People who train alone at home want to press a barbell lying, reclined or sitting, and to work their legs, without a room full of machines. They need one adjustable weight bench with uprights that hold the barbell within reach. It must also allow leg extensions and leg curls against weight plates, and give spare plates a place to stay.

The buyer owns the barbell and plates. The bench arrives flat-packed, is put together once with hand spanners, and then stands in a dry room. One person changes its settings between exercises, without tools. It sees sweat, daily use and users of very different height.

The racked barbell must not tip the bench when nobody is on it.

| Need | Target or limit |
|---|---|
| Output | 30,000 a year |
| User | up to 136 kg (300 lb) |
| Barbell with plates, racked or in the user's hands | up to 141 kg (310 lb) |
| Plates for leg exercises | up to 68 kg (150 lb) |
| Spare plates stored | at least 20 kg |
| Barbell (given) | 1,310 mm between its inner collars |
| Plates (given) | 25.4 mm bore, up to 400 mm across |
| Barbell height when racked | from 950 mm or lower to 1,250 mm or higher, in steps of 120 mm or less |
| Backrest | a slight decline, flat, and inclines from 35° or less to 65° or more |
| Seat positions | at least 4, over 300 mm or more |
| Height of seat top | 420 to 540 mm |
| Leg movement | at least 110° |
| Length in any setting, without plates | at most 2.4 m |
| Longest packed piece | at most 1,300 mm |
| Mass | at most 40 kg |

# The design

**What the bench has to carry**

Seated, user and barbell together put (136 + 141) × 9.81 ≈ 2,720 N on the seat. Lying down, the backrest takes the barbell and about 60% of the user, 2,185 N. The rests take 1,385 N and the leg plates weigh 667 N.

The barbell sets the width. The posts stand at 1,150 mm centres and measure 1,225 mm over their outsides, which leaves 42 mm to each collar.

**Posts, feet and the slope they cause**

I lean the posts back 10°. Holes drilled square through them then tilt the rest pegs up toward the front, so the barbell rolls back against the post. On vertical posts, the pegs would lie level next to the post. The barbell hangs about 180 to 285 mm behind the front ends of the 548 mm rear feet, whichever hole is used, so it can't tip the empty bench.

A one-piece post would be 1,504 mm long and break the packing limit. I split it into a 362 mm base and a 1,142 mm upright, which slips over a channel tongue and takes two bolts. The post is 75 × 40 × 1.5 tube. A brace runs from each foot to the splice.

Seven holes at a pitch of 102 mm put the pegs 818 to 1,420 mm above the floor. Each peg is a solid 25 mm bar, bent up another 12° and ended by an oval plate. I size it for 2.5 times its load, as is usual for home benches. If the whole barbell hung on one peg at that plate, 96 mm from the post, the stress would be 2.5 × 1,385 × 96 / 1,534 ≈ 217 MPa; a 25 × 2 tube would see 2.5 × 1,385 × 96 / 770 ≈ 432, past its yield of 355. The pegs still aren't catches for a dropped barbell, and a label on the posts says so. A rod hook swings round the post and locks the peg in.

The beam is square to the posts, so it also slopes 10°. This keeps the saddle joint square, but the seat drops 26 mm with each hole toward the rear.

**Seat and beam**

The seat carriage is a 55 mm sleeve with two nylon liners, sliding on a 45 × 45 × 2 beam. Taken as a point load in mid-span, the seat load gives 2,720 × 930 / 4 ≈ 630 N·m, or 140 MPa. A pin locks the carriage in one of four holes, 152 mm apart. The holes are 17 mm tall for a 9.8 mm pin, so the liners carry the user and the pin only resists sliding. A ring magnet keeps it home. The carriage's risers hold the seat at 425 mm in the rearmost hole; 20 mm shorter, they would leave it at 405, under the 420 asked.

**Propping the backrest**

A strut from the carriage would be compact. But with the backrest flat, its load would act 568 mm behind the middle of the sleeve and press the rear liner with 2,185 × (568 + 127) / 254 ≈ 6 kN. I prefer a loose bar lying in brackets on both posts. The load then goes straight to the posts, and three bracket heights give decline, flat and incline.

The price is a long bar. In the worst permitted settings it touches the rails only about 215 mm from the hinge, while the load sits at 458 mm, so it takes over 4 kN. With a lever of 453 mm from each bracket to the nearer rail, the moment is about 1 kN·m. Pressed at an angle, a plain 40 × 25 × 2 tube would reach about 550 MPa and yield. A 35 × 20 flat bar, 700 mm long and plug-welded inside, brings this down to about 250 MPa against a yield of 355. The bar then weighs nearly 6 kg.

The two rails are 25 × 25 × 2.5. Cantilevered past the bar they see 2,185 × 243 / 2 ≈ 265 N·m each, about 195 MPa.

With the seat in the rearmost hole and the bar in the lowest brackets, the bar would press only 90 mm from the hinge, with 2,185 × 458 / 90 ≈ 11 kN. I don't leave that to a warning label. The hinge plates have guards that meet a bar in either lower pair and stop the carriage short of that hole.

**Leg lever**

An L of 45 × 45 × 2 tube hangs from a clevis on the front leg and turns on acetal bushes. The shins push its lower rollers or the heels pull its forward ones. Plates slide on a solid 25 mm bar, bright-drawn to suit their bores. Even hung at its tip, 317 mm from the arm, they give 667 × 317 / 1,534 ≈ 138 MPa. At 2.5 times that load the bar sees 345, which is all the yield that S355 guarantees in a bar this thick; a 25 × 2 tube would see about 690. Plates clipped against the stop disc hang nearer the arm and strain the bar less. A soft bumper meets the leg on the way back. Let go at 90°, though, the plates drop at least 380 mm, and 667 × 0.38 ≈ 253 J is too much for any bumper in the 36 mm before the leg. A label on the lever warns of it, but that doesn't settle it.

**Making it at 30,000 a year**

Tubes and bars are sawn from stock and drilled in jigs, and the beam's ovals and hexagons are broached. Plates and channels are stamped. The bent ones are S235 on an inside radius of one thickness; the highly loaded tubes, bars and flat plates are S355. Frames are welded in jigs and powder-coated, so I leave 1 mm of play where one coated piece enters another (0.5 mm at the front foot, which its bolts close). Where bolts cross the frame's tubes, welded-in spacers keep them from crushing the tube; at the post splices these sit on the tongues. Caps, liners and lever bushes are injection-moulded and fitted after coating; the knob is moulded over its pin. The cushions are routed plywood, moulded foam and sewn vinyl cloth, stapled underneath.

I buy the bolts, locknuts, washers, screws, T-nuts, staples, magnet, tether eyelet and the warning labels for the posts and the lever. The model that follows doesn't have the labels.

**Putting it together**

The factory welds, coats, sticks on the labels, presses in most of the plastics and upholsters. The buyer builds each side first: the post base on its foot, the upright over the tongue, then the brace. The crossbar joins the two sides. The beam's saddle goes onto the crossbar and the carriage onto the beam, before the front leg closes its end. Then follow the support bar, backrest, seat, lever, rollers, clips and rests.

**Check against the brief**

- **User and barbell:** missed. The beam, bar, rails and rest pegs hold by sums for loads at rest, but at 2.5 times their load the support bar would see 2.5 × 250 = 625 MPa and the rails 2.5 × 195 ≈ 490, against a yield of 355. So the support bar has little reserve for a shock. The beam would see 2.5 × 140 = 350 MPa and is to be tested at that load; the welded joints and the whole bench are to be tested too. The rests aren't rated for a dropped barbell.
- **Leg plates:** met at rest in the weight bar; the lever's welds are to be tested, and so is that plates let go at 90° throw nothing off. The bumper isn't rated for dropped plates, so the lever needs a damper to slow them.
- **Tipping:** met; the racked barbell's weight always falls between the ends of the rear feet.
- **Stored plates:** met in the peg, at 196 × 150 / 770 ≈ 38 MPa.
- **Barbell and plate fit:** met. The outer rest hook comes nearest a collar, at 34 mm. Once coated, the storage peg and the weight bar have only about 0.24 mm to spare in the plates' bores, so the coat's thickness must be watched there. The storage peg also needs precision tube, as ordinary tube may be 0.5 mm oversize.
- **Barbell height:** met, with pegs from 818 to 1,420 mm in steps of 100 mm.
- **Backrest:** decline met at 12 to 15°; inclines met at 28, 39, 54 and 76°. Flat is met only with the seat well forward: 2° below level in the front hole, 2° above it in the next, but 10° above it in the third.
- **Seat positions:** four over 456 mm on the incline, so met there. Missed for flat and decline, where the guards leave three over 304 mm.
- **Seat height:** met, at 504, 478, 451 and 425 mm.
- **Leg movement:** met, 129°.
- **Length:** met, about 2.14 m with the backrest declined and the lever raised.
- **Packed length:** met, 1,145 mm with the upright's cap.
- **Mass:** missed, at an estimated 50.5 kg. The cored bar, the thick rails, the solid rest pegs and the weight bar are part of that, and I keep them for strength.
- **Output:** every process suits 30,000 a year; how many jigs and welding stations that takes is still to be worked out.
- **Assembly with spanners:** missed. The cushions' eight M6 screws have a cross recess and must become hexagon screws.
- **Changing settings:** no tools needed. Whether one person can hold up the backrest and move the bar, nearly 6 kg now and heavier after point 1 below, is to be tried.
- **Sweat and daily use:** not shown. The steel is powder-coated or zinc-plated, but corrosion, wear and fatigue are to be tested.

**Next**

Four points hold up the bench's release.

1. Work out a support bar and rails for 2.5 times their load, which the model that follows doesn't have yet. Both get heavier, and a bigger section changes the brackets, the backrest's angles and the guards, so all of these have to be sized together.
2. Work out the lever's damper, then test the lever with plates let go at 90°. Test the beam, the welded joints and the whole bench at 2.5 times their load, and the bench for sweat and daily use. Try whether one person can move the heavier bar.
3. Ask the buyer whether fewer seat positions for flat and decline, and a mass that point 1 pushes further above 50 kg, will do.
4. Change the cushions' screws to hexagon heads.

design.py (build123d, millimetres) builds the pieces and their assembly, and ends with product, the parts list, where each made piece names the folder of its shop programs. Its other words: bodies: what moves as one, the first standing still; joins: how the copies of a body hold; joints: a tree, each at 0 in the pose drawn; after: joints that move first; holds_by: the pair that keeps a setting, or hand, or load; lifts_off: kept on by its weight, or free to be pulled out; stops: copies that meet at the end of a range; cables: drawn only; order: each copy with the way it comes from, and how far; show: about six seconds of the product at work; comes_out: pulls right out; seat: steadied by a rider; carries: the load of its use; yearly: how many are made in a year; spec: the ratings, loads, sizes and flows of such a product; turn: leaves its place by turning. Part 1 of 2:

FILE: design.py
from math import acos, asin, atan2, cos, degrees, radians, sin, tan

from build123d import *


# Stock: box tube is (width, depth, wall), round tube is (diameter, wall)
POST = (75, 40, 1.5)
SQUARE = (45, 45, 1.5)
ARM = (45, 45, 2)
CROSSBAR = (50, 40, 2)
BEAM = (45, 45, 2)
SLEEVE = (55, 55, 2)
BAR = (40, 25, 2)
BAR_CORE, BAR_CORE_L = (35, 20, 2), 700  # flat bar (width, depth, edge radius), plug welded inside the support bar
STUB = (40, 40, 2)
TOP_TUBE = (50, 25, 1.5)
RAIL = (25, 25, 2.5)
PEG = (25, 2)  # takes standard weight plates with a 1 inch bore; the rest pegs and the weight bar are solid
PAD_TUBE = (20, 1.5)
PIVOT_TUBE = (16, 2.5)
M10_TUBE, M8_TUBE = (15, 2), (12, 1.5)  # spacers
PLATE, THICK_PLATE, CORNER_R = 2.5, 4, 6  # stampings; the bent ones are mild steel, on a radius of one thickness
DRAFT = 0.6  # mouldings
PLAY = 1  # room for two powder coats and the stock's tolerance where one piece goes into another
BUSH_FIT = 0.5  # the weight bar's plated bush in its coated holes
WELD_FIT = 0.25  # a tube or pin in the hole that it is welded into
M10_HOLE, M8_HOLE, M6_HOLE, PIN_HOLE, PIVOT_HOLE, PLUG_HOLE = 11, 9, 6.6, 10.5, 10.5, 10
VENT, TAPPING_HOLE = 6, 3.4  # weld vents; the smaller one also takes the tether screw
CARRIAGE_BOLT_L, BACKREST_BOLT_L = 20, 140  # the backrest's bolt is greased and its locknut left just free
WASHER_10, WASHER_8, WASHER_6 = (10.5, 20, 2), (8.4, 16, 1.6), (6.4, 12, 1.6)

# Rear feet and posts; heights on the rack run up the posts from the foot plates
POST_X, POST_Y, LEAN = 575, 76, 10
FOOT_L, FOOT_Y = 548, 2
HEAD_HOLE, NECK_HOLE = 25, 15  # the carriage bolts' heads go up inside the feet, which lie flat on the floor
NECK_R = 1.25  # corners of the squares that hold the ISO 8678 necks in the foot and sole plates
FOOT_PLATE_L, FOOT_PLATE_PITCH, LIP = 110, 80, 9
BASE_L, UPRIGHT_L = 362, 1142
SPLICE_L, SPLICE_PITCH = 134, 104
TONGUE_IN = 60  # welded into the base
REST_HOLE_1, REST_PITCH, REST_HOLES = 787, 102, 7
BRACKET_L, BRACKET_H, BRACKET_FLOORS = 38, 38, (227, 322, 644)  # decline, flat and incline
BRACKET_SLOT = (28, 10)  # takes the bar's second pin though the posts stand 7 too near or too far apart
BRACE_Y, BRACE_LEAN = 417, 30
SOLE_L, SOLE_PITCH = 130, 100
STORE_AT, STORE_L = 284, 150

# Crossbar, beam and front leg; places on the beam run forward from the crossbar's middle
BEAM_H = 160
END_PLATE_L, END_PLATE_H, END_PLATE_PITCH = 118, 20, 90
SADDLE_L, SADDLE_PITCH = 146, 88
SEAT_HOLE_1, SEAT_PITCH, SEAT_HOLES, SEAT_HOLE_H = 156, 152, 4, 17
STUB_L = 150
STUB_DOWN_BOLTS, STUB_SIDE_BOLTS = (778, 869), (841, 895)  # the rearmost bolt stops the carriage
WELD_GAP = 3  # between the beam's end and the doubler
NUT_WINDOW = 13.5  # hexagons under the beam hold two nuts and let them bear on the stub
DOUBLER_L = 95  # spreads the stub's load over the leg's wall; a second one lies under the storage peg
LEG_Y, LEG_TOP, LEG_PAD_Z = -819, 646, (476, 552)
FRONT_FOOT_L, CHANNEL_L, CHANNEL_H, CHANNEL_PITCH = 360, 92, 45, 62
CLEVIS_H, CLEVIS_BOLT_Z = 50, 617

# Leg lever
LEVER_Y, LEVER_Z = -900, 612
LEVER_BUSH_D, LEVER_BUSH_L, LEVER_BUSH_FLANGE = 20, 12, (28, 1.2)  # the flanges are the thrust faces
LEVER_BUSH_GRIP, LEVER_BUSH_PLAY = 0.08, 0.25  # in the arm and on the axle
LEVER_TOP, LEVER_L, ARM_L, PAD_END = 636, 397, 293, 27
WEIGHT_Z, WEIGHT_L, DISC_D, DISC_Y = 351, 391, 90, -1019
BUMPER_D, BUMPER_L, BUMPER_END, BUMPER_R, BUMPER_GRIP, BUMPER_BEAD = 31, 22, 7, 2, 0.4, 0.2
ROLLER_D, ROLLER_L, ROLLER_EDGE, ROLLER_BORE = 76, 150, 12, 18  # the foam squeezes its tube
CLIP_YS = (-1198, -1124)
WIRE, COIL_PITCH, COIL_WRAP, COIL_GRIP = 3, 3.5, 690, 0.04  # as the coil sits on the weight bar
COIL_PRELOAD = 14  # degrees that the free coil is wound further: it closes 0.7 under the weight bar
CLIP_CROSS, CLIP_KNEE, CLIP_BEND_R, CLIP_NECK = 12, 55, 6, 12
GRIP_D, GRIP_LEG, GRIP_END = 9, 18, 2

# Carriage
SLEEVE_L, SLOT_AT, SLOT_W, SLOT_H = 254, 20, 6, 28
SLOT_R = 2.5  # the cutter leaves round corners
LINER_L, LINER_FLANGE, LINER_FIT, SLIDE_PLAY = 32, 3, 0.2, 0.7
BARB_H, BARB_W, BARB_AT = 0.8, 22, SLOT_AT + 0.45  # barbs snap into the slots
TOP_TUBE_Y, TOP_TUBE_Z, TOP_TUBE_L, RISER_YS = -228, 399, 322, (-438, -256)
PIVOT_Y, PIVOT_L = -239, 97  # both hinge plates turn on the bolt's plain shank
SEAT_PLATE, SEAT_SCREW_X, SEAT_SCREW_YS = (150, 50), 58, (-80, 130)
PIN_D, PIN_L, PIN_TIP = 9.8, 82, 1.5
MAGNET, MAGNET_SUNK = (10, 20, 3), 0.3  # keeps the pin home, as on a weight stack; the knob's rim takes the knock
KNOB_D, KNOB_L, KNOB_WALL = 34, 20, 2.5
TETHER_D, TETHER_AT = 3, 11  # the cord is knotted inside the knob
EYELET_T, EYELET_TURN = 0.8, -100

# Cushions: (length, width, and the radii of the sides, the front, the rear and the top edge)
SEAT, SEAT_Y = (364, 288, 920, 390, 1200, 38), -435
BACKREST, BACKREST_AT = (876, 304, 3650, 1350, 550, 25), 458
NOSE, PANEL_NOSE = 33, 21  # the backrest's lower end slopes back, to clear the seat at the steepest setting
CUSHION_T, CUSHION_CORNER = 62, 40
SEAM_D, SEAM_SINK = 6.4, 2.3
BOARD_T, COVER_T, SEAM_LAP, WRAP, T_NUT_D = 12, 1, 8, 20, 7.5
STAPLE, STAPLES = (12.8, 8, 0.95, 0.65), (44, 82)  # crown, leg and flat wire; count under seat and backrest, 25 apart

# Backrest frame and support bar; places on the backrest run from its pivot
RAIL_L, RAIL_START, RAIL_DROP, RAIL_SCREW_YS = 800, 30, 6, (-340, 340)
# A hinge plate's guard meets a bar in either of the lower brackets before the seat reaches its rearmost hole,
# where that bar would lie too near the pivot to carry the backrest
EAR_R, GUARD_R = 12, 95
HINGE_PLATE = [(-EAR_R, EAR_R, EAR_R), (-EAR_R, -16, CORNER_R), (-72, -76, CORNER_R), (-50, -GUARD_R, 30), (GUARD_R, -GUARD_R, 60),
               (GUARD_R, -11, CORNER_R), (16, -11, CORNER_R), (10, EAR_R, EAR_R)]  # corners (along, above, radius)
BAR_ROOM = 6  # from each cap to its post: the bar passes the splice plates' lips
BAR_PIN_D, BAR_PIN_L, BAR_PIN_END = 8, 47, 15  # short enough to pass between the two lower brackets

# Barbell rests
REST_TAIL, REST_STRAIGHT, REST_BEND_R, REST_BEND, REST_NOSE = 35, 80, 75, 12, 57
REST_PLATE, REST_PLATE_T, REST_PLATE_UP = (85, 50), 3, 15
HOOK_D, HOOK_BEND_R = 8, 12
HOOK_ROOT, HOOK_REACH, HOOK_OUT, HOOK_BACK = 13.2, 53, 7, 57
HOOK_TIP = 40  # behind the post

# End caps: a flange on a soft hollow plug with two barbs
CAP_T, CAP_INSET, CAP_WALL, CAP_PLUG, CAP_R = 2.5, 0.25, 2, 10, 1
CAP_RIBS = [(0, 0.12), (2, 0.1), (2.5, 0.35), (5, 0.1), (5.5, 0.35), (CAP_PLUG, -0.6)]  # (depth, grip on the bore)

# Sizes that follow from the above
SIDES = (1, -1)  # the user's left, then right
FOOT_TOP = POST[1]
SPAN = 2 * POST_X - POST[0]
SPLICE_H = BASE_L + SPLICE_L / 2
SPLICE_BOLTS = [SPLICE_H + s * SPLICE_PITCH / 2 for s in SIDES]
CROSS_BOLTS = [BEAM_H + s * END_PLATE_PITCH / 2 for s in SIDES]
FOOT_BOLTS = [y + s * pitch / 2 for y, pitch in ((POST_Y, FOOT_PLATE_PITCH), (BRACE_Y, SOLE_PITCH)) for s in SIDES]
REST_HEIGHTS = [REST_HOLE_1 + i * REST_PITCH for i in range(REST_HOLES)]
SEAT_STOPS = [SEAT_HOLE_1 + i * SEAT_PITCH for i in range(SEAT_HOLES)]
BRACE_L = ((BRACE_Y - POST_Y) * cos(radians(LEAN)) - POST[1] / 2 - PLATE) / sin(radians(LEAN + BRACE_LEAN))
BRACE_MITRES = (-BRACE_LEAN, 90 - LEAN - BRACE_LEAN)
TONGUE_W, TONGUE_H = POST[0] - 2 * POST[2] - PLAY - 2 * PLATE, POST[1] - 2 * POST[2] - PLAY
CROSSBAR_L = SPAN - 2 * PLATE
BAR_L = SPAN - 2 * (CAP_T + BAR_ROOM)
BRACKET_X, BAR_PIN_X = (SPAN - BRACKET_L) / 2, BAR_L / 2 - BAR_PIN_END
LEG_Z = SQUARE[1] + PLATE
LEG_FRONT, LEG_REAR = LEG_Y - SQUARE[1] / 2, LEG_Y + SQUARE[1] / 2
SADDLE_W, SADDLE_H = CROSSBAR[0] + PLAY, CROSSBAR[1] + THICK_PLATE
BEAM_START = CROSSBAR[1] / 2 + THICK_PLATE
STUB_ROOT = (POST_Y + BEAM_H * sin(radians(LEAN)) - LEG_REAR - PLATE) / cos(radians(LEAN))
BEAM_L = STUB_ROOT - WELD_GAP - BEAM_START
STUB_RISE = (BEAM[1] - STUB[1]) / 2 - BEAM[2]  # the bolts draw the stub up against the beam's top wall
STUB_START = STUB_ROOT + STUB_RISE * tan(radians(LEAN)) - STUB_L
CHANNEL_W = SQUARE[0] + PLAY / 2  # snug once coated, so that its bolts close it on the front foot
CLEVIS_W, CLEVIS_REACH = ARM[0] + 2 * LEVER_BUSH_FLANGE[1] + PLAY, LEG_FRONT - LEVER_Y
LEVER_FOOT = LEVER_TOP - LEVER_L
ARM_Y = LEVER_Y - ARM[1] / 2
WEIGHT_Y = LEG_FRONT - BUMPER_END
ROLLER_X = SQUARE[0] / 2 + PLAY
PAD_TUBE_L = 2 * (ROLLER_X + ROLLER_L - CAP_T)
COIL_R = (PEG[0] + WIRE) / 2 - COIL_GRIP
HINGE_X = (PIVOT_L + PLAY) / 2 + THICK_PLATE
RAIL_X = HINGE_X + RAIL[0] / 2
SEAT_SCREWS = [(s * SEAT_SCREW_X, y) for y in SEAT_SCREW_YS for s in SIDES]
BACKREST_SCREWS = [(s * RAIL_X, y) for y in RAIL_SCREW_YS for s in SIDES]
SEAT_Z, PIVOT_Z = (TOP_TUBE_Z + TOP_TUBE[1] / 2 + rise for rise in (THICK_PLATE, PIVOT_TUBE[0] / 2))
PANEL_Z = CUSHION_T - COVER_T
HOOK_DROP = degrees(acos((POST[0] + HOOK_D) / 2 / HOOK_REACH))  # the hook hangs against the post's side

# Spacers keep the bolts from crushing the tubes: each is welded into both walls and dressed flush
POST_SPACER_L, SADDLE_SPACER_L, LEG_SPACER_L, STUB_SPACER_L = (stock[0] for stock in (POST, CROSSBAR, SQUARE, STUB))
SPLICE_SPACER_L = TONGUE_H - PLATE + PLAY / 2  # these are welded on the tongue, and the upright slips over them
BUSH_L = ARM[0] - ARM[2]

# Turns that point a piece's own z axis
DOWN, FRONT, REAR, LEFT, RIGHT = Rot(180, 0, 0), Rot(90, 0, 0), Rot(-90, 0, 0), Rot(0, 90, 0), Rot(0, -90, 0)
ACROSS = Rot(0, 0, 90)
X, Y, Z = Vector(1, 0, 0), Vector(0, 1, 0), Vector(0, 0, 1)
UP_POST, DOWN_BEAM = Z.rotate(Axis.X, -LEAN), Y.rotate(Axis.X, -LEAN)

PIN_IN_KNOB = Pos(0, 0, KNOB_L - KNOB_WALL) * DOWN
RACK = Pos(0, POST_Y, FOOT_TOP + PLATE) * Rot(-LEAN, 0, 0)
SLIDE = RACK * Pos(0, -SEAT_STOPS[2], BEAM_H)
SLEEVE_TOP = (SLIDE * Pos(0, 0, SLEEVE[1] / 2)).position
RISER_TOP = TOP_TUBE_Z - TOP_TUBE[1] / 2
RISER_LS = [RISER_TOP - SLEEVE_TOP.Z + (y - SLEEVE_TOP.Y) * tan(radians(LEAN)) for y in RISER_YS]
BAR_R = 2 * BAR[2]
BAR_EDGE = (RACK * Pos(0, BAR_R - BAR[1] / 2, BRACKET_FLOORS[2] + BAR[0] - BAR_R)).position


def incline(seat):
    """The angle at which the rails lie on the bar, with the seat slid back so far."""
    reach = BAR_EDGE - Vector(0, PIVOT_Y, PIVOT_Z) - DOWN_BEAM * seat
    return degrees(atan2(reach.Z, reach.Y) + asin((RAIL_DROP + RAIL[1] + BAR_R) / reach.length))


INCLINE = incline(0)


def profile(stock, inset=0):
    """The outline of a tube, drawn in by inset."""
    with BuildSketch() as sketch:
        if len(stock) == 2:
            Circle(stock[0] / 2 - inset)
        else:
            RectangleRounded(stock[0] - 2 * inset, stock[1] - 2 * inset, max(2 * stock[2] - inset, 1))
    return sketch.sketch


def tube(stock, length, mitres=(0, 0)):
    """A tube up z from 0; a mitred end rises toward +y."""
    with BuildPart() as part:
        with BuildSketch(Plane.XY.offset(-stock[0])):
            add(profile(stock))
            add(profile(stock, stock[-1]), mode=Mode.SUBTRACT)
        extrude(amount=length + 2 * stock[0])
        split(bisect_by=Plane(Rot(mitres[0], 0, 0)), keep=Keep.TOP)
        split(bisect_by=Plane(Pos(0, 0, length) * Rot(mitres[1], 0, 0)), keep=Keep.BOTTOM)
    return part.part


def cross_holes(way, d, heights):
    """Holes through both walls of the tube that is being built."""
    with Locations([Pos(0, 0, z) * way for z in heights]):
        Hole(d / 2)


def neck_squares(pitch):
    """The holes for two carriage bolts."""
    with BuildSketch() as sketch, GridLocations(0, pitch, 1, 2):
        RectangleRounded(M10_HOLE, M10_HOLE, NECK_R)
    return sketch.sketch


def channel(inside, height, length, corner, thickness=PLATE):
    """A stamped U along y: its web lies on z = 0 and its flanges point down."""
    with BuildPart() as part:
        with BuildSketch(Plane.XZ):
            with Locations((0, thickness)):
                RectangleRounded(inside + 2 * thickness, 3 * height, 2 * thickness, align=(Align.CENTER, Align.MAX))
            RectangleRounded(inside, 2 * height, thickness, align=(Align.CENTER, Align.MAX), mode=Mode.SUBTRACT)
        extrude(amount=length / 2, both=True)
        with BuildSketch(Plane.YZ):
            with Locations((0, thickness)):
                if 2 * corner < length:
                    RectangleRounded(length, 2 * height, corner)
                else:
                    SlotOverall(2 * height, length, rotation=90)
        extrude(amount=inside, both=True, mode=Mode.INTERSECT)
    return part.part


def plate(width, length, thickness=PLATE):
    with BuildPart() as part:
        with BuildSketch():
            RectangleRounded(width, length, CORNER_R)
        extrude(amount=thickness)
    return part.part


def make_rear_foot():
    with BuildPart() as part:
        add(tube(POST, FOOT_L))
        with Locations([Pos(0, POST[1] / 2, y - FOOT_Y) * REAR for y in FOOT_BOLTS]):
            CounterBoreHole(NECK_HOLE / 2, HEAD_HOLE / 2, 2 * POST[2])
    return part.part


def make_foot_plate():
    with BuildPart() as part:
        add(channel(POST[0] + PLAY, LIP, FOOT_PLATE_L, PLATE))
        extrude(neck_squares(FOOT_PLATE_PITCH), PLATE, mode=Mode.SUBTRACT)
        Hole(VENT / 2)
    return part.part


def make_post_base():
    with BuildPart() as part:
        add(tube(POST, BASE_L, (LEAN, 0)))
        cross_holes(LEFT, M10_TUBE[0] + WELD_FIT, CROSS_BOLTS)
    return part.part


def make_tongue():
    with BuildPart() as part:
        add(channel(TONGUE_W, TONGUE_H, SPLICE_L + TONGUE_IN, CORNER_R))
        with Locations((0, TONGUE_IN / 2)), GridLocations(0, SPLICE_PITCH, 1, 2):
            Hole(M10_HOLE / 2)
    return part.part


def make_bracket():  # on the left post: its hole locates the bar
    with BuildPart() as part:
        add(channel(BAR[1] + PLAY, BRACKET_H, BRACKET_L, PLATE))
        with Locations((0, BAR_PIN_X - BRACKET_X)):
            Hole(M10_HOLE / 2)
    return part.part


def make_slotted_bracket():  # on the right post
    with BuildPart() as part:
        add(channel(BAR[1] + PLAY, BRACKET_H, BRACKET_L, PLATE))
        with BuildSketch():
            SlotOverall(*BRACKET_SLOT, rotation=90)
        extrude(amount=PLATE, mode=Mode.SUBTRACT)
    return part.part


def make_upright():
    with BuildPart() as part:
        add(tube(POST, UPRIGHT_L))
        cross_holes(FRONT, M10_HOLE, [h - BASE_L for h in SPLICE_BOLTS])
        cross_holes(FRONT, PEG[0] + PLAY, [h - BASE_L for h in REST_HEIGHTS])
    return part.part


def make_splice_plate():
    with BuildPart() as part:
        add(channel(POST[0] + PLAY, LIP, SPLICE_L, PLATE))
        with GridLocations(0, SPLICE_PITCH, 1, 2):
            Hole(M10_HOLE / 2)
    return part.part


def make_brace():
    return tube(POST, BRACE_L, BRACE_MITRES)


def make_sole_plate():
    with BuildPart() as part:
        add(plate(POST[0], SOLE_L))
        extrude(neck_squares(SOLE_PITCH), PLATE, mode=Mode.SUBTRACT)
        Hole(VENT / 2)
    return part.part


def make_storage_peg():
    return tube(PEG, STORE_L)


def make_crossbar():
    with BuildPart() as part:
        add(tube(CROSSBAR, CROSSBAR_L))
        cross_holes(LEFT, M10_TUBE[0] + WELD_FIT, [(CROSSBAR_L + s * SADDLE_PITCH) / 2 for s in SIDES])
    return part.part


def make_end_plate():
    with BuildPart() as part:
        add(channel(POST[1] + PLAY, END_PLATE_H, END_PLATE_L, CORNER_R))
        with GridLocations(0, END_PLATE_PITCH, 1, 2):
            Hole(M10_HOLE / 2)
        Hole(VENT / 2)
    return part.part


def make_saddle():  # open to the rear; its bolts pass through a lower flange too, so that it holds the beam both up and down
    with BuildPart() as part:
        add(channel(SADDLE_W, SADDLE_H, SADDLE_L, PLATE, THICK_PLATE))
        with Locations(Pos(0, 0, -CROSSBAR[1] / 2) * LEFT), GridLocations(0, SADDLE_PITCH, 1, 2):
            Hole(M10_HOLE / 2)
        Hole(VENT / 2)
    return part.part


def make_beam():
    with BuildPart() as part:
        add(tube(BEAM, BEAM_L, (0, LEAN)))
        with BuildSketch(Plane.YZ), Locations([(0, at - BEAM_START) for at in SEAT_STOPS]):  # oval, so that the liners carry the user and the pin doesn't
            SlotOverall(SEAT_HOLE_H, PIN_HOLE)
        extrude(amount=BEAM[0], both=True, mode=Mode.SUBTRACT)
        cross_holes(LEFT, M8_HOLE, [at - BEAM_START for at in STUB_SIDE_BOLTS])
        cross_holes(FRONT, M8_HOLE, [at - BEAM_START for at in STUB_DOWN_BOLTS])
        with BuildSketch(Plane.XZ), Locations([(0, at - BEAM_START) for at in STUB_DOWN_BOLTS]):
            RegularPolygon(NUT_WINDOW / 2, 6, major_radius=False, rotation=30)
        extrude(amount=BEAM[1], mode=Mode.SUBTRACT)
    return part.part


def make_stub():
    with BuildPart() as part:
        add(tube(STUB, STUB_L, (0, LEAN)))
        cross_holes(LEFT * Pos(0, -STUB_RISE), M8_TUBE[0] + WELD_FIT, [at - STUB_START for at in STUB_SIDE_BOLTS])
        cross_holes(REAR, M8_TUBE[0] + WELD_FIT, [at - STUB_START for at in STUB_DOWN_BOLTS])
    return part.part


def make_doubler():
    return plate(SQUARE[0], DOUBLER_L)


def make_front_leg():
    with BuildPart() as part:
        add(tube(SQUARE, LEG_TOP - LEG_Z))
        cross_holes(LEFT, PAD_TUBE[0] + PLAY, [z - LEG_Z for z in LEG_PAD_Z])
        cross_holes(REAR, M10_TUBE[0] + WELD_FIT, [CLEVIS_BOLT_Z - LEG_Z])
    return part.part


def make_clevis():
    with BuildPart() as part:
        add(channel(CLEVIS_W, CLEVIS_REACH + CLEVIS_H / 2, CLEVIS_H, CLEVIS_H / 2))
        cross_holes(LEFT, M10_HOLE, [PLATE - CLEVIS_REACH])
        with Locations((0, LEVER_Z - CLEVIS_BOLT_Z)):
            Hole(M10_HOLE / 2)
    return part.part


def make_foot_channel():
    with BuildPart() as part:
        add(channel(CHANNEL_W, CHANNEL_H, CHANNEL_L, CORNER_R))
        with Locations(Pos(0, 0, -SQUARE[1] / 2) * LEFT), GridLocations(0, CHANNEL_PITCH, 1, 2):
            Hole(M10_HOLE / 2)
        Hole(VENT / 2)
    return part.part

def make_front_foot():
    with BuildPart() as part:
        add(tube(SQUARE, FRONT_FOOT_L))
        cross_holes(FRONT, M10_TUBE[0] + WELD_FIT, [(FRONT_FOOT_L + s * CHANNEL_PITCH) / 2 for s in SIDES])
    return part.part


def make_post_spacer():
    return tube(M10_TUBE, POST_SPACER_L)


def make_splice_spacer():
    return tube(M10_TUBE, SPLICE_SPACER_L)


def make_saddle_spacer():
    return tube(M10_TUBE, SADDLE_SPACER_L)


def make_leg_spacer():
    return tube(M10_TUBE, LEG_SPACER_L)


def make_stub_spacer():
    return tube(M8_TUBE, STUB_SPACER_L)


def make_sleeve():
    with BuildPart() as part:
        add(tube(SLEEVE, SLEEVE_L))
        cross_holes(LEFT, PIN_HOLE, [SLEEVE_L / 2])
        with BuildSketch(Plane.YZ), Locations((0, SLEEVE_L / 2)), GridLocations(0, SLEEVE_L - 2 * SLOT_AT - SLOT_W, 1, 2):
            RectangleRounded(SLOT_H, SLOT_W, SLOT_R)
        extrude(amount=SLEEVE[0], both=True, mode=Mode.SUBTRACT)
    return part.part

def make_liner():
    wall, bore = SLEEVE[0] / 2 - SLEEVE[2], (SLEEVE[0] - BEAM[0] - SLIDE_PLAY) / 2
    draft = (LINER_L + LINER_FLANGE) * tan(radians(DRAFT))
    with BuildPart() as part:
        extrude(profile(SLEEVE), LINER_FLANGE)
        extrude(profile(SLEEVE, SLEEVE[2] + LINER_FIT), -LINER_L, taper=DRAFT)
        with BuildSketch(Plane.XZ):
            with Locations((wall, -BARB_AT)):
                Polygon((-1, 0), (-1, -SLOT_W), (BARB_H, -1), (BARB_H, 0), align=None)
            mirror(about=Plane.YZ)
        extrude(amount=BARB_W / 2, both=True)
        loft([Pos(0, 0, LINER_FLANGE) * profile(SLEEVE, bore), Pos(0, 0, -LINER_L) * profile(SLEEVE, bore - draft)], mode=Mode.SUBTRACT)
    return part.part


def riser(length):
    with BuildPart() as part:
        add(tube(SQUARE, length, (-LEAN, 0)))
        with Locations(Pos(-SQUARE[0] / 2, 0, length / 2) * RIGHT):
            Hole(TAPPING_HOLE / 2, 2 * SQUARE[2])
    return part.part


def make_front_riser():
    return riser(RISER_LS[0])


def make_rear_riser():
    return riser(RISER_LS[1])


def make_top_tube():
    return tube(TOP_TUBE, TOP_TUBE_L)


def make_pivot_tube():
    return tube(PIVOT_TUBE, PIVOT_L)


def make_seat_plate():
    with BuildPart() as part:
        add(plate(*SEAT_PLATE, THICK_PLATE))
        with GridLocations(2 * SEAT_SCREW_X, 0, 2, 1):
            Hole(M6_HOLE / 2)
    return part.part


def pin(d, length):
    with BuildPart() as part:
        Cylinder(d / 2, length, align=(Align.CENTER, Align.CENTER, Align.MIN))
        chamfer(part.edges().sort_by(Axis.Z)[-1], PIN_TIP)
    return part.part


def make_seat_pin():
    return pin(PIN_D, PIN_L)


def make_knob():  # moulded over the pin's knurl
    with BuildPart() as part:
        with BuildSketch():
            Circle(KNOB_D / 2)
        extrude(amount=KNOB_L, taper=DRAFT)
        fillet(part.edges().sort_by(Axis.Z)[-1], KNOB_WALL)
        with BuildSketch():
            Circle(KNOB_D / 2 - KNOB_WALL)
        extrude(amount=KNOB_L - KNOB_WALL, taper=DRAFT, mode=Mode.SUBTRACT)
        with BuildSketch(Plane.XY.offset(KNOB_L)):  # the magnet sits on this boss
            Circle(PIN_D / 2 + KNOB_WALL)
        extrude(amount=MAGNET[2] + MAGNET_SUNK - KNOB_L, taper=DRAFT)
        fillet(part.faces().filter_by(Plane.XY).sort_by(Axis.Z)[-2].edges(), CAP_R)
        add(PIN_IN_KNOB * make_seat_pin(), mode=Mode.SUBTRACT)
        with Locations((-TETHER_AT, 0)):
            Hole((TETHER_D + PLAY / 2) / 2)
    return part.part


def make_rail():
    with BuildPart() as part:
        add(tube(RAIL, RAIL_L))
        cross_holes(FRONT, M6_HOLE, [BACKREST_AT + y - RAIL_START for y in RAIL_SCREW_YS])
    return part.part


def make_hinge_plate():
    with BuildPart() as part:
        with BuildSketch() as sketch:
            Polygon(*(corner[:2] for corner in HINGE_PLATE), align=None)
            for *at, radius in HINGE_PLATE:
                fillet(sketch.vertices().sort_by_distance(tuple(at))[0], radius)
        extrude(amount=THICK_PLATE)
        Hole(PIVOT_HOLE / 2)
    return part.part


def make_support_bar():
    plugs = [BAR_L / 2 + s * x for x in (RAIL_X, BAR_CORE_L / 2 - 2 * PLUG_HOLE) for s in SIDES]
    with BuildPart() as part:
        add(tube(BAR, BAR_L))
        cross_holes(LEFT, BAR_PIN_D + WELD_FIT, [BAR_L / 2 + s * BAR_PIN_X for s in SIDES])
        with Locations([Pos(0, BAR[1] / 2, z) * REAR for z in plugs]):  # filled by the core's welds
            Hole(PLUG_HOLE / 2, 2 * BAR[2])
    return part.part


def make_bar_core():
    with BuildPart() as part:
        with BuildSketch():
            RectangleRounded(*BAR_CORE)
        extrude(amount=BAR_CORE_L)
    return part.part


def make_bar_pin():
    return pin(BAR_PIN_D, BAR_PIN_L)


def plan(cushion, inset, nose=0):
    """A cushion's barrel-shaped outline, drawn in by inset; the backrest's lower end is set back by nose."""
    length, width, side, front, rear, _ = cushion
    ahead = length - 2 * nose if cushion == BACKREST else length
    with BuildSketch() as sketch:
        Rectangle(2 * width, 2 * length)
        for angle, across, radius in ((0, width, side), (90, ahead, front), (180, width, side), (270, length, rear)):
            with Locations(Rot(0, 0, angle) * Pos(radius - across / 2, 0)):
                Circle(radius - inset, mode=Mode.INTERSECT)
        fillet(sketch.vertices(), max(CUSHION_CORNER - inset, 2))
    return sketch.sketch


def pad(cushion, inset, bottom, seams=True):
    """The padded shape below the top panel; the seat's cover has a seam down both front corners."""
    edge = cushion[-1]
    with BuildPart() as part:
        for z, nose in {bottom: 0, BOARD_T: 0, PANEL_Z - inset: NOSE}.items():
            with BuildSketch(Plane.XY.offset(z)):
                add(plan(cushion, inset, nose))
        loft(ruled=True)
        fillet(part.edges().group_by(Axis.Z)[-1], edge - inset)
        if seams and cushion == SEAT:
            with BuildLine(Plane.XZ, mode=Mode.PRIVATE) as seam:
                arc = CenterArc((CUSHION_CORNER - edge, PANEL_Z - edge), edge - SEAM_SINK, 78, -78)
                Line(arc @ 1, (CUSHION_CORNER - SEAM_SINK, BOARD_T - COVER_T + inset))
            corner = plan(cushion, 0).edges().sort_by(SortBy.RADIUS)[:4].sort_by(Axis.Y)[0].arc_center
            with Locations([Pos(s * abs(corner.X), corner.Y) * Rot(0, 0, s * 45 - 90) for s in SIDES]):
                add(rod(seam.wire(), SEAM_D - 2 * inset))
    return part.part


def crown(cushion):
    """The opening that the cover's border leaves under the top panel."""
    return Pos(0, 0, PANEL_Z - COVER_T) * plan(cushion, cushion[-1] + SEAM_LAP, PANEL_NOSE)


def board(cushion, screws):
    with BuildPart() as part:
        with BuildSketch(Plane.XY.offset(COVER_T)):
            add(plan(cushion, COVER_T))
        extrude(amount=BOARD_T - COVER_T)
        with BuildSketch():  # leaves a rebate in which the cover's edge lies flush
            add(plan(cushion, WRAP + COVER_T))
        extrude(amount=COVER_T)
        with Locations(screws):
            Hole(T_NUT_D / 2)
    return part.part


def foam(cushion):
    with BuildPart() as part:
        add(pad(cushion, COVER_T, BOARD_T, seams=False))
        extrude(crown(cushion), COVER_T)
    return part.part


def cover(cushion):  # the border, sewn to the top panel; its strips are one skin
    with BuildPart() as part:
        add(pad(cushion, 0, 0))
        add(pad(cushion, COVER_T, COVER_T), mode=Mode.SUBTRACT)
        extrude(crown(cushion), COVER_T, mode=Mode.SUBTRACT)
        with BuildSketch():  # the edge wraps under the board
            add(plan(cushion, WRAP))
        extrude(amount=COVER_T, mode=Mode.SUBTRACT)
    return part.part


def panel(cushion):
    with BuildPart() as part:
        extrude(plan(cushion, cushion[-1], PANEL_NOSE), COVER_T)
    return part.part


def make_seat_board():
    return board(SEAT, SEAT_SCREWS)


def make_seat_foam():
    return foam(SEAT)


def make_seat_cover():
    return cover(SEAT)


def make_seat_panel():
    return panel(SEAT)


def make_backrest_board():
    return board(BACKREST, BACKREST_SCREWS)


def make_backrest_foam():
    return foam(BACKREST)


def make_backrest_cover():
    return cover(BACKREST)


def make_backrest_panel():
    return panel(BACKREST)


def make_hanging_arm():
    with BuildPart() as part:
        add(tube(ARM, LEVER_L))
        cross_holes(LEFT, LEVER_BUSH_D, [LEVER_Z - LEVER_FOOT])
        cross_holes(LEFT, PAD_TUBE[0] + PLAY, [PAD_END])
        cross_holes(FRONT, PEG[0] + PLAY, [WEIGHT_Z - LEVER_FOOT])
        with Locations(Pos(-ARM[0] / 2, 0, WEIGHT_Z - LEVER_FOOT) * RIGHT):
            CounterBoreHole(M8_HOLE / 2, (M8_TUBE[0] + BUSH_FIT) / 2, 2 * ARM[2])
    return part.part


def make_forward_arm():
    with BuildPart() as part:
        add(tube(ARM, ARM_L))
        cross_holes(LEFT, PAD_TUBE[0] + PLAY, [ARM_L - PAD_END])
    return part.part


def make_weight_bar():
    with BuildPart() as part:
        add(pin(PEG[0], WEIGHT_L))
        cross_holes(LEFT, M8_TUBE[0] + BUSH_FIT, [WEIGHT_Y - LEVER_Y])
    return part.part


def make_stop_disc():
    with BuildPart() as part:
        with BuildSketch():
            Circle(DISC_D / 2)
        extrude(amount=PLATE)
        Hole((PEG[0] + WELD_FIT) / 2)
    return part.part


def make_lever_axle():  # clamped in the clevis; the lever's bushes turn on it
    return tube(M10_TUBE, CLEVIS_W)


def make_lever_bush():
    (flange_d, flange_t), seat = LEVER_BUSH_FLANGE, (LEVER_BUSH_D + LEVER_BUSH_GRIP) / 2
    with BuildPart() as part:
        with BuildSketch(Plane.XZ):  # straight in the arm's wall, then a lead-in
            Polygon((0, flange_t), (0, -LEVER_BUSH_L), (seat - PLAY / 2, -LEVER_BUSH_L), (seat, -PLATE), (seat, 0),
                    (flange_d / 2, 0), (flange_d / 2, flange_t), align=None)
        revolve()
        with BuildSketch(Plane.XY.offset(flange_t)):
            Circle((M10_TUBE[0] + LEVER_BUSH_PLAY) / 2)
        extrude(amount=-flange_t - LEVER_BUSH_L, taper=-DRAFT, mode=Mode.SUBTRACT)
    return part.part


def make_bush():  # the spacer that pins the weight bar in the lever
    return tube(M8_TUBE, BUSH_L)


def make_bumper():
    with BuildPart() as part:
        with BuildSketch(Plane.XY.offset(BUMPER_END - BUMPER_L)):
            Circle(BUMPER_D / 2)
        extrude(amount=BUMPER_L, taper=DRAFT)
        fillet(part.edges().sort_by(Axis.Z)[-1], BUMPER_R)
        extrude(profile(PEG, BUMPER_GRIP), -BUMPER_L, mode=Mode.SUBTRACT)  # stretched over the weight bar
        with Locations((0, 0, BUMPER_END - BUMPER_L + BUMPER_R)):
            Torus(PEG[0] / 2, BUMPER_GRIP + BUMPER_BEAD)  # a bead in its mouth
    return part.part


def make_pad_tube():
    return tube(PAD_TUBE, PAD_TUBE_L)


def make_roller():  # along x, about its middle
    with BuildPart() as part:
        Cylinder(ROLLER_D / 2, ROLLER_L, rotation=(0, 90, 0))
        fillet(part.edges().filter_by(GeomType.CIRCLE), ROLLER_EDGE)
        with BuildSketch(*part.faces().filter_by(Axis.X)):
            Circle(ROLLER_BORE / 2)
        extrude(amount=-ROLLER_L / 2, taper=DRAFT, mode=Mode.SUBTRACT)
    return part.part


def clip_neck():
    """A handle leaves the coil, crosses the other one and turns outward."""
    with BuildLine() as line:
        cross = Line((COIL_R, 0), (COIL_R, -CLIP_CROSS))
        knee = JernArc(cross @ 1, cross % 1, CLIP_BEND_R, CLIP_KNEE)
        PolarLine(knee @ 1, CLIP_NECK, CLIP_KNEE - 90)
    return line.wire()


def clip_loop(short=0):
    with BuildLine() as line:
        Line((-CLIP_BEND_R, 0), (-CLIP_BEND_R, GRIP_LEG))
        CenterArc((0, GRIP_LEG), CLIP_BEND_R, 180, -180)
        Line((CLIP_BEND_R, GRIP_LEG), (CLIP_BEND_R, short))
    return line.wire()


def rod(path, d):
    """Round stock bent along a centre line."""
    with BuildPart() as part:
        with BuildSketch(Plane(path @ 0, z_dir=path % 0)):
            Circle(d / 2)
        sweep(path=path)
    return part.part


COIL_L = COIL_PITCH * COIL_WRAP / 360
HANDLES = (Pos(), Pos(0, 0, COIL_L) * Rot(0, 0, COIL_WRAP) * DOWN)
LOOP = Pos(clip_neck() @ 1) * Rot(0, 0, CLIP_KNEE - 180) * RIGHT * Pos(CLIP_BEND_R, 0)


def make_clip():
    with BuildLine() as line:
        Helix(COIL_PITCH, COIL_L, COIL_R)
        add([place * wire for place in HANDLES for wire in (clip_neck(), LOOP * clip_loop(GRIP_END))])
    return rod(line.wire(), WIRE)


def make_clip_grip():
    with BuildPart() as part:
        add(rod(clip_loop(), GRIP_D))
        add(rod(clip_loop(GRIP_END), WIRE), mode=Mode.SUBTRACT)
    return part.part


def rest_line():
    with BuildLine() as line:
        shank = Line((0, 0), (REST_STRAIGHT, 0))
        bend = JernArc(shank @ 1, shank % 1, REST_BEND_R, REST_BEND)
        PolarLine(bend @ 1, REST_NOSE, REST_BEND)
    return line.wire()


def make_rest_peg():
    return rod(rest_line(), PEG[0])


def make_rest_plate():
    with BuildPart() as part:
        with BuildSketch():
            SlotOverall(*REST_PLATE, rotation=90)
        extrude(amount=REST_PLATE_T)
    return part.part


def make_rest_hook():  # its root stops on the post's face, its tip locks behind the post
    with BuildLine() as line:
        FilletPolyline((HOOK_ROOT, 0, 0), (HOOK_REACH, -HOOK_OUT, 0), (HOOK_REACH, HOOK_BACK, 0), (HOOK_REACH, HOOK_BACK, -HOOK_TIP), radius=HOOK_BEND_R)
    return rod(line.wire(), HOOK_D)


def cap(stock):
    """A tube's cap, with its flange standing on z = 0."""
    wall = stock[-1]
    with BuildPart() as part:
        extrude(profile(stock, CAP_INSET), CAP_T)
        fillet(part.edges().group_by(Axis.Z)[-1], CAP_R)
        loft([Pos(0, 0, -depth) * profile(stock, wall - grip) for depth, grip in CAP_RIBS], ruled=True)
        extrude(Pos(0, 0, -CAP_PLUG) * profile(stock, wall + CAP_WALL), CAP_PLUG, taper=DRAFT, mode=Mode.SUBTRACT)
        fillet(part.faces().filter_by(Plane.XY).sort_by_distance((0, 0, -CAP_R))[0].edges(), CAP_R * 0.75)
    return part.part


def make_post_cap():
    return cap(POST)


def make_square_cap():
    return cap(SQUARE)


def make_lever_cap():
    return cap(ARM)


def make_top_tube_cap():
    return cap(TOP_TUBE)


def make_bar_cap():
    return cap(BAR)


def make_rail_cap():
    return cap(RAIL)


def make_peg_cap():
    return cap(PEG)


def make_pad_cap():
    return cap(PAD_TUBE)


def hexagon(flats, height):
    with BuildPart() as part:
        Cylinder(flats * 0.58, height, align=(Align.CENTER, Align.CENTER, Align.MIN))
        chamfer(part.edges().filter_by(GeomType.CIRCLE), 1)
        with BuildSketch():
            RegularPolygon(flats / 2, 6, major_radius=False)
        extrude(amount=height, mode=Mode.INTERSECT)
    return part.part


def make_bolt(d, length):  # ISO 4017; the backrest's pivot is ISO 4014, with a plain shank
    with BuildPart() as part:
        add(hexagon(*{8: (13, 5.3), 10: (16, 6.4)}[d]))
        Cylinder(d / 2, length, align=(Align.CENTER, Align.CENTER, Align.MAX))
    return part.part


def make_locknut(d):  # ISO 10511
    flats, height, overall = {8: (13, 6.8, 9.2), 10: (16, 8.4, 11.4)}[d]
    with BuildPart() as part:
        Cylinder(flats / 2 - 0.5, overall, align=(Align.CENTER, Align.CENTER, Align.MIN))
        fillet(part.edges().sort_by(Axis.Z)[-1], 1.2)
        add(hexagon(flats, height))
        Hole(d / 2)
    return part.part


def make_washer(bore, outside, thickness):  # ISO 7089
    with BuildPart() as part:
        Cylinder(outside / 2, thickness, align=(Align.CENTER, Align.CENTER, Align.MIN))
        Hole(bore / 2)
    return part.part


def make_magnet():
    return make_washer(*MAGNET)


def make_screw(d, length, head_d, head_h):  # pan head
    with BuildPart() as part:
        Cylinder(head_d / 2, head_h, align=(Align.CENTER, Align.CENTER, Align.MIN))
        fillet(part.edges().sort_by(Axis.Z)[-1], head_h / 2)
        Cylinder(d / 2, length, align=(Align.CENTER, Align.CENTER, Align.MAX))
    return part.part


def make_carriage_bolt():
    with BuildPart() as part:
        Cylinder(11, 5.5, align=(Align.CENTER, Align.CENTER, Align.MIN))
        fillet(part.edges().sort_by(Axis.Z)[-1], 5)
        with BuildSketch():
            RectangleRounded(10.5, 10.5, NECK_R)
        extrude(amount=-3.6)
        Cylinder(5, CARRIAGE_BOLT_L, align=(Align.CENTER, Align.CENTER, Align.MAX))
    return part.part


def make_t_nut():
    with BuildPart() as part:
        Cylinder(9.5, 1.5, align=(Align.CENTER, Align.CENTER, Align.MIN))
        Cylinder(T_NUT_D / 2, 9, align=(Align.CENTER, Align.CENTER, Align.MAX))
        Hole(3)
    return part.part


def make_staple():
    crown, leg, wide, thick = STAPLE
    with BuildPart() as part:
        Box(crown, wide, thick, align=(Align.CENTER, Align.CENTER, Align.MIN))
        with GridLocations(crown - thick, 0, 2, 1):
            Box(thick, wide, leg, align=(Align.CENTER, Align.CENTER, Align.MAX))
    return part.part


def make_tether_eyelet():
    with BuildPart() as part:
        with BuildSketch(), Locations((5, 0)):
            SlotCenterToCenter(10, 9)
        extrude(amount=EYELET_T)
        Hole(2.2)
        with Locations((11, 0, 0)):  # crimped on the cord
            Box(8, 5, 4, align=(Align.CENTER, Align.CENTER, Align.MIN))
    return part.part


# Where the sub-assemblies stand
POSTS = [RACK * Pos(s * POST_X, 0, 0) for s in SIDES]
FEET = [Pos(s * POST_X, FOOT_Y, POST[1] / 2) * REAR for s in SIDES]
BRACES = [Pos(s * POST_X, BRACE_Y, FOOT_TOP + PLATE) * Rot(BRACE_LEAN, 0, 0) for s in SIDES]
STORE = BRACES[0] * Pos(0, POST[1] / 2, STORE_AT) * REAR
SPINE = RACK * Pos(0, 0, BEAM_H)
FRONT_FOOT = Pos(-FRONT_FOOT_L / 2, LEG_Y, SQUARE[1] / 2) * LEFT
TOP = Pos(0, TOP_TUBE_Y, TOP_TUBE_Z) * FRONT
KNOB = SLIDE * RIGHT * Pos(0, 0, SLEEVE[0] / 2)
EYELET = Pos(-SQUARE[0] / 2, RISER_YS[1], RISER_TOP - RISER_LS[1] / 2) * RIGHT * Rot(0, 0, EYELET_TURN)
PIVOT = Pos(0, PIVOT_Y, PIVOT_Z)
BACK = PIVOT * Rot(INCLINE, 0, 0)
RAILS = [BACK * Pos(s * RAIL_X, RAIL_START, -RAIL_DROP - RAIL[1] / 2) * REAR for s in SIDES]
SEAT_PAD = Pos(0, SEAT_Y, SEAT_Z)
BACK_PAD = BACK * Pos(0, BACKREST_AT, -RAIL_DROP)
SEAT_FIXINGS = [SEAT_PAD * Pos(*at) for at in SEAT_SCREWS]
BACK_FIXINGS = [BACK_PAD * Pos(*at) for at in BACKREST_SCREWS]

SUPPORT = RACK * Pos(-BAR_L / 2, 0, BRACKET_FLOORS[2] + BAR[0] / 2) * LEFT
HANGING = Pos(0, LEVER_Y, LEVER_FOOT)
WEIGHT = Pos(0, WEIGHT_Y, WEIGHT_Z) * FRONT
CROSS_BOLT = Pos(-ARM[0] / 2, LEVER_Y, WEIGHT_Z) * RIGHT
CLEVIS_BOLT = Pos(0, LEG_REAR, CLEVIS_BOLT_Z) * REAR
SADDLE_BOLTS = [SPINE * Pos(s * SADDLE_PITCH / 2, 0, CROSSBAR[0] / 2) for s in SIDES]
SIDE_NUTS = [SPINE * Pos(-BEAM[0] / 2, -at, 0) * RIGHT for at in STUB_SIDE_BOLTS]
PADS = [Pos(0, LEG_Y, LEG_PAD_Z[1]), Pos(0, LEVER_Y, LEVER_FOOT + PAD_END), Pos(0, ARM_Y - ARM_L + PAD_END, LEVER_Z)]

PAD_TUBES = [at * Pos(-PAD_TUBE_L / 2, 0, 0) * LEFT for at in PADS]
CLIPS = [Pos(0, y, WEIGHT_Z) * REAR * Rot(0, 0, 90 - COIL_WRAP / 2) for y in CLIP_YS]
RESTS = [post * Pos(0, 0, REST_HEIGHTS[-2]) for post in POSTS]
REST_PEGS = [rest * Pos(0, REST_TAIL, 0) * Rot(0, 0, -90) * FRONT for rest in RESTS]


def ends(place, length):
    """Both mouths of a tube, facing out."""
    return [place * DOWN, place * Pos(0, 0, length)]


def stapled(cushion, count):
    """Places round the hem, with the crowns driven flush into the cloth."""
    rim = plan(cushion, WRAP / 2 + COVER_T).wire()
    front = rim.param_at_point((0, rim.bounding_box().min.Y))
    return [Plane(rim @ t + Z * STAPLE[3], x_dir=rim % t, z_dir=-Z).location for t in ((front + i / count) % 1 for i in range(count))]


def each(piece, places):
    return [place * piece for place in places]


if __name__ == "__main__":
    post_cap, square_cap, splice_plate = make_post_cap(), make_square_cap(), make_splice_plate()
    nut_10, nut_8, bolt_65, bolt_60 = make_locknut(10), make_locknut(8), make_bolt(10, 65), make_bolt(8, 60)
    washer_10, washer_8, leg_spacer, stub_spacer = make_washer(*WASHER_10), make_washer(*WASHER_8), make_leg_spacer(), make_stub_spacer()
    channel_side, clevis_side = CHANNEL_W / 2 + PLATE, CLEVIS_W / 2 + PLATE
    assembly = Compound(children=[
        *each(make_rear_foot(), FEET),  # Rear foot
        *each(make_foot_plate(), [Pos(s * POST_X, POST_Y, FOOT_TOP) for s in SIDES]),  # Foot plate
        *each(make_post_base(), POSTS),  # Post base
        *each(make_tongue(), [p * Pos(0, POST[2] + PLATE - POST[1] / 2, SPLICE_H - TONGUE_IN / 2) * FRONT for p in POSTS]),  # Tongue
        *each(make_bracket(), [RACK * Pos(BRACKET_X, 0, h) * ACROSS * DOWN for h in BRACKET_FLOORS]),  # Bracket
        *each(make_slotted_bracket(), [RACK * Pos(-BRACKET_X, 0, h) * ACROSS * DOWN for h in BRACKET_FLOORS]),  # Slotted bracket
        *each(make_upright(), [p * Pos(0, 0, BASE_L) for p in POSTS]),  # Upright
        *each(splice_plate, [p * Pos(0, 0, SPLICE_H) * way * Pos(0, 0, POST[1] / 2) for way in (FRONT, REAR) for p in POSTS]),  # Splice plate
        *each(make_brace(), BRACES),  # Brace
        *each(make_sole_plate(), [Pos(s * POST_X, BRACE_Y, FOOT_TOP) for s in SIDES]),  # Sole plate
        STORE * Pos(0, 0, PLATE) * make_storage_peg(),  # Storage peg
        SPINE * Pos(-CROSSBAR_L / 2, 0, 0) * LEFT * make_crossbar(),  # Crossbar
        *each(make_end_plate(), [SPINE * Pos(s * SPAN / 2, 0, 0) * Rot(0, 0, -s * 90) * FRONT for s in SIDES]),  # End plate
        SPINE * Pos(0, -CROSSBAR[1] / 2, (CROSSBAR[0] - SADDLE_W) / 2) * FRONT * ACROSS * make_saddle(),  # Saddle
        SPINE * Pos(0, -BEAM_START, 0) * FRONT * make_beam(),  # Beam
        SPINE * Pos(0, -STUB_START, STUB_RISE) * FRONT * make_stub(),  # Stub
        *each(make_doubler(), [SPINE * Pos(0, -STUB_ROOT, 0) * Rot(LEAN, 0, 0) * FRONT, STORE]),  # Doubler
        Pos(0, LEG_Y, LEG_Z) * make_front_leg(),  # Front leg
        Pos(0, LEG_FRONT - PLATE, LEVER_Z) * REAR * make_clevis(),  # Clevis
        Pos(0, LEG_Y, SQUARE[1]) * ACROSS * make_foot_channel(),  # Foot channel
        FRONT_FOOT * make_front_foot(),  # Front foot
        *each(make_post_spacer(), [p * Pos(POST[0] / 2, 0, h) * RIGHT for p in POSTS for h in CROSS_BOLTS]),  # Post spacer
        *each(make_splice_spacer(), [p * Pos(0, POST[2] + PLATE - POST[1] / 2, h) * REAR for p in POSTS for h in SPLICE_BOLTS]),  # Splice spacer
        *each(make_saddle_spacer(), [at * DOWN for at in SADDLE_BOLTS]),  # Saddle spacer
        *each(leg_spacer, [*(Pos(s * CHANNEL_PITCH / 2, LEG_FRONT, SQUARE[1] / 2) * REAR for s in SIDES), CLEVIS_BOLT * DOWN]),  # Leg spacer
        *each(stub_spacer, [SPINE * Pos(0, -at, STUB_RISE + STUB[1] / 2) * DOWN for at in STUB_DOWN_BOLTS]),  # Stub spacer
        *each(stub_spacer, [SPINE * Pos(STUB[0] / 2, -at, 0) * RIGHT for at in STUB_SIDE_BOLTS]),  # Stub spacer
        SLIDE * Pos(0, SLEEVE_L / 2, 0) * FRONT * make_sleeve(),  # Sleeve
        *each(make_liner(), ends(SLIDE * Pos(0, SLEEVE_L / 2, 0) * FRONT, SLEEVE_L)),  # Liner
        Pos(0, RISER_YS[0], RISER_TOP - RISER_LS[0]) * make_front_riser(),  # Front riser
        Pos(0, RISER_YS[1], RISER_TOP - RISER_LS[1]) * make_rear_riser(),  # Rear riser
        TOP * make_top_tube(),  # Top tube
        PIVOT * Pos(-PIVOT_L / 2, 0, 0) * LEFT * make_pivot_tube(),  # Pivot tube
        *each(make_seat_plate(), [SEAT_PAD * Pos(0, y, -THICK_PLATE) for y in SEAT_SCREW_YS]),  # Seat plate
        KNOB * make_knob(),  # Knob
        KNOB * PIN_IN_KNOB * make_seat_pin(),  # Seat pin
        KNOB * Pos(0, 0, MAGNET_SUNK) * make_magnet(),  # Magnet
        SEAT_PAD * make_seat_board(),  # Seat board
        SEAT_PAD * make_seat_foam(),  # Seat foam
        SEAT_PAD * make_seat_cover(),  # Seat cover
        SEAT_PAD * Pos(0, 0, PANEL_Z) * make_seat_panel(),  # Seat panel
        BACK_PAD * make_backrest_board(),  # Backrest board
        BACK_PAD * make_backrest_foam(),  # Backrest foam
        BACK_PAD * make_backrest_cover(),  # Backrest cover
        BACK_PAD * Pos(0, 0, PANEL_Z) * make_backrest_panel(),  # Backrest panel
        *each(make_rail(), RAILS),  # Rail
        *each(make_hinge_plate(), [BACK * Plane.YZ.offset(x).location for x in (HINGE_X - THICK_PLATE, -HINGE_X)]),  # Hinge plate
        SUPPORT * make_support_bar(),  # Support bar
        SUPPORT * Pos(0, (BAR[1] - BAR_CORE[1]) / 2 - BAR[2], (BAR_L - BAR_CORE_L) / 2) * make_bar_core(),  # Bar core
        *each(make_bar_pin(), [RACK * Pos(s * BAR_PIN_X, 0, BRACKET_FLOORS[2] + BAR[0]) * DOWN for s in SIDES]),  # Bar pin
        HANGING * make_hanging_arm(),  # Hanging arm
        Pos(0, ARM_Y, LEVER_Z) * FRONT * make_forward_arm(),  # Forward arm
        WEIGHT * make_weight_bar(),  # Weight bar
        Pos(0, DISC_Y, WEIGHT_Z) * FRONT * make_stop_disc(),  # Stop disc
        Pos(-CLEVIS_W / 2, LEVER_Y, LEVER_Z) * LEFT * make_lever_axle(),  # Lever axle
        *each(make_lever_bush(), ends(Pos(-ARM[0] / 2, LEVER_Y, LEVER_Z) * LEFT, ARM[0])),  # Lever bush
        CROSS_BOLT * DOWN * make_bush(),  # Bush
        WEIGHT * DOWN * make_bumper(),  # Bumper
        *each(make_pad_tube(), PAD_TUBES),  # Pad tube
        *each(make_roller(), [at * Pos(-s * (ROLLER_X + ROLLER_L / 2), 0, 0) for at in PADS for s in SIDES]),  # Roller
        *each(make_clip(), CLIPS),  # Clip
        *each(make_clip_grip(), [clip * handle * LOOP for clip in CLIPS for handle in HANDLES]),  # Clip grip
        *each(make_rest_peg(), REST_PEGS),  # Rest peg
        *each(make_rest_plate(), [p * Pos(rest_line() @ 1) * Rot(0, 0, REST_BEND) * Pos(0, REST_PLATE_UP) * LEFT for p in REST_PEGS]),  # Rest plate
        *each(make_rest_hook(), [rest * Pos(0, -(POST[1] + HOOK_D) / 2, 0) * Rot(0, HOOK_DROP, 0) for rest in RESTS]),  # Rest hook
        *each(post_cap, [p * Pos(0, 0, BASE_L + UPRIGHT_L) for p in POSTS] + [at for foot in FEET for at in ends(foot, FOOT_L)]),  # Post cap
        *each(square_cap, [Pos(0, LEG_Y, LEG_TOP), *ends(FRONT_FOOT, FRONT_FOOT_L)]),  # Square cap
        *each(make_lever_cap(), [*ends(HANGING, LEVER_L), Pos(0, ARM_Y - ARM_L, LEVER_Z) * FRONT]),  # Lever cap
        STORE * Pos(0, 0, PLATE + STORE_L) * make_peg_cap(),  # Peg cap
        *each(make_top_tube_cap(), ends(TOP, TOP_TUBE_L)),  # Top tube cap
        *each(make_bar_cap(), ends(SUPPORT, BAR_L)),  # Bar cap
        *each(make_rail_cap(), [at for rail in RAILS for at in ends(rail, RAIL_L)]),  # Rail cap
        *each(make_pad_cap(), [at for place in PAD_TUBES for at in ends(place, PAD_TUBE_L)]),  # Pad cap
        *each(make_carriage_bolt(), [Pos(s * POST_X, y, FOOT_TOP - POST[2]) * DOWN for s in SIDES for y in FOOT_BOLTS]),  # Carriage bolt
        *each(nut_10, [Pos(s * POST_X, y, FOOT_TOP + PLATE) for s in SIDES for y in FOOT_BOLTS]),  # Locknut M10
        *each(make_bolt(10, 60), [p * Pos(0, -POST[1] / 2 - PLATE, h) * FRONT for p in POSTS for h in SPLICE_BOLTS]),  # Bolt M10x60
        *each(nut_10, [p * Pos(0, POST[1] / 2 + PLATE, h) * REAR for p in POSTS for h in SPLICE_BOLTS]),  # Locknut M10
        *each(make_bolt(10, 95), [RACK * Pos(s * CROSSBAR_L / 2, 0, h) * Rot(0, -s * 90, 0) for s in SIDES for h in CROSS_BOLTS]),  # Bolt M10x95
        *each(washer_10, [RACK * Pos(0, 0, h) * way * Pos(0, 0, POST_X + POST[0] / 2) for way in (LEFT, RIGHT) for h in CROSS_BOLTS]),  # Washer M10
        *each(nut_10, [RACK * Pos(0, 0, h) * way * Pos(0, 0, POST_X + POST[0] / 2 + WASHER_10[2]) for way in (LEFT, RIGHT) for h in CROSS_BOLTS]),  # Locknut M10
        *each(make_bolt(10, 75), [at * Pos(0, 0, THICK_PLATE) for at in SADDLE_BOLTS]),  # Bolt M10x75
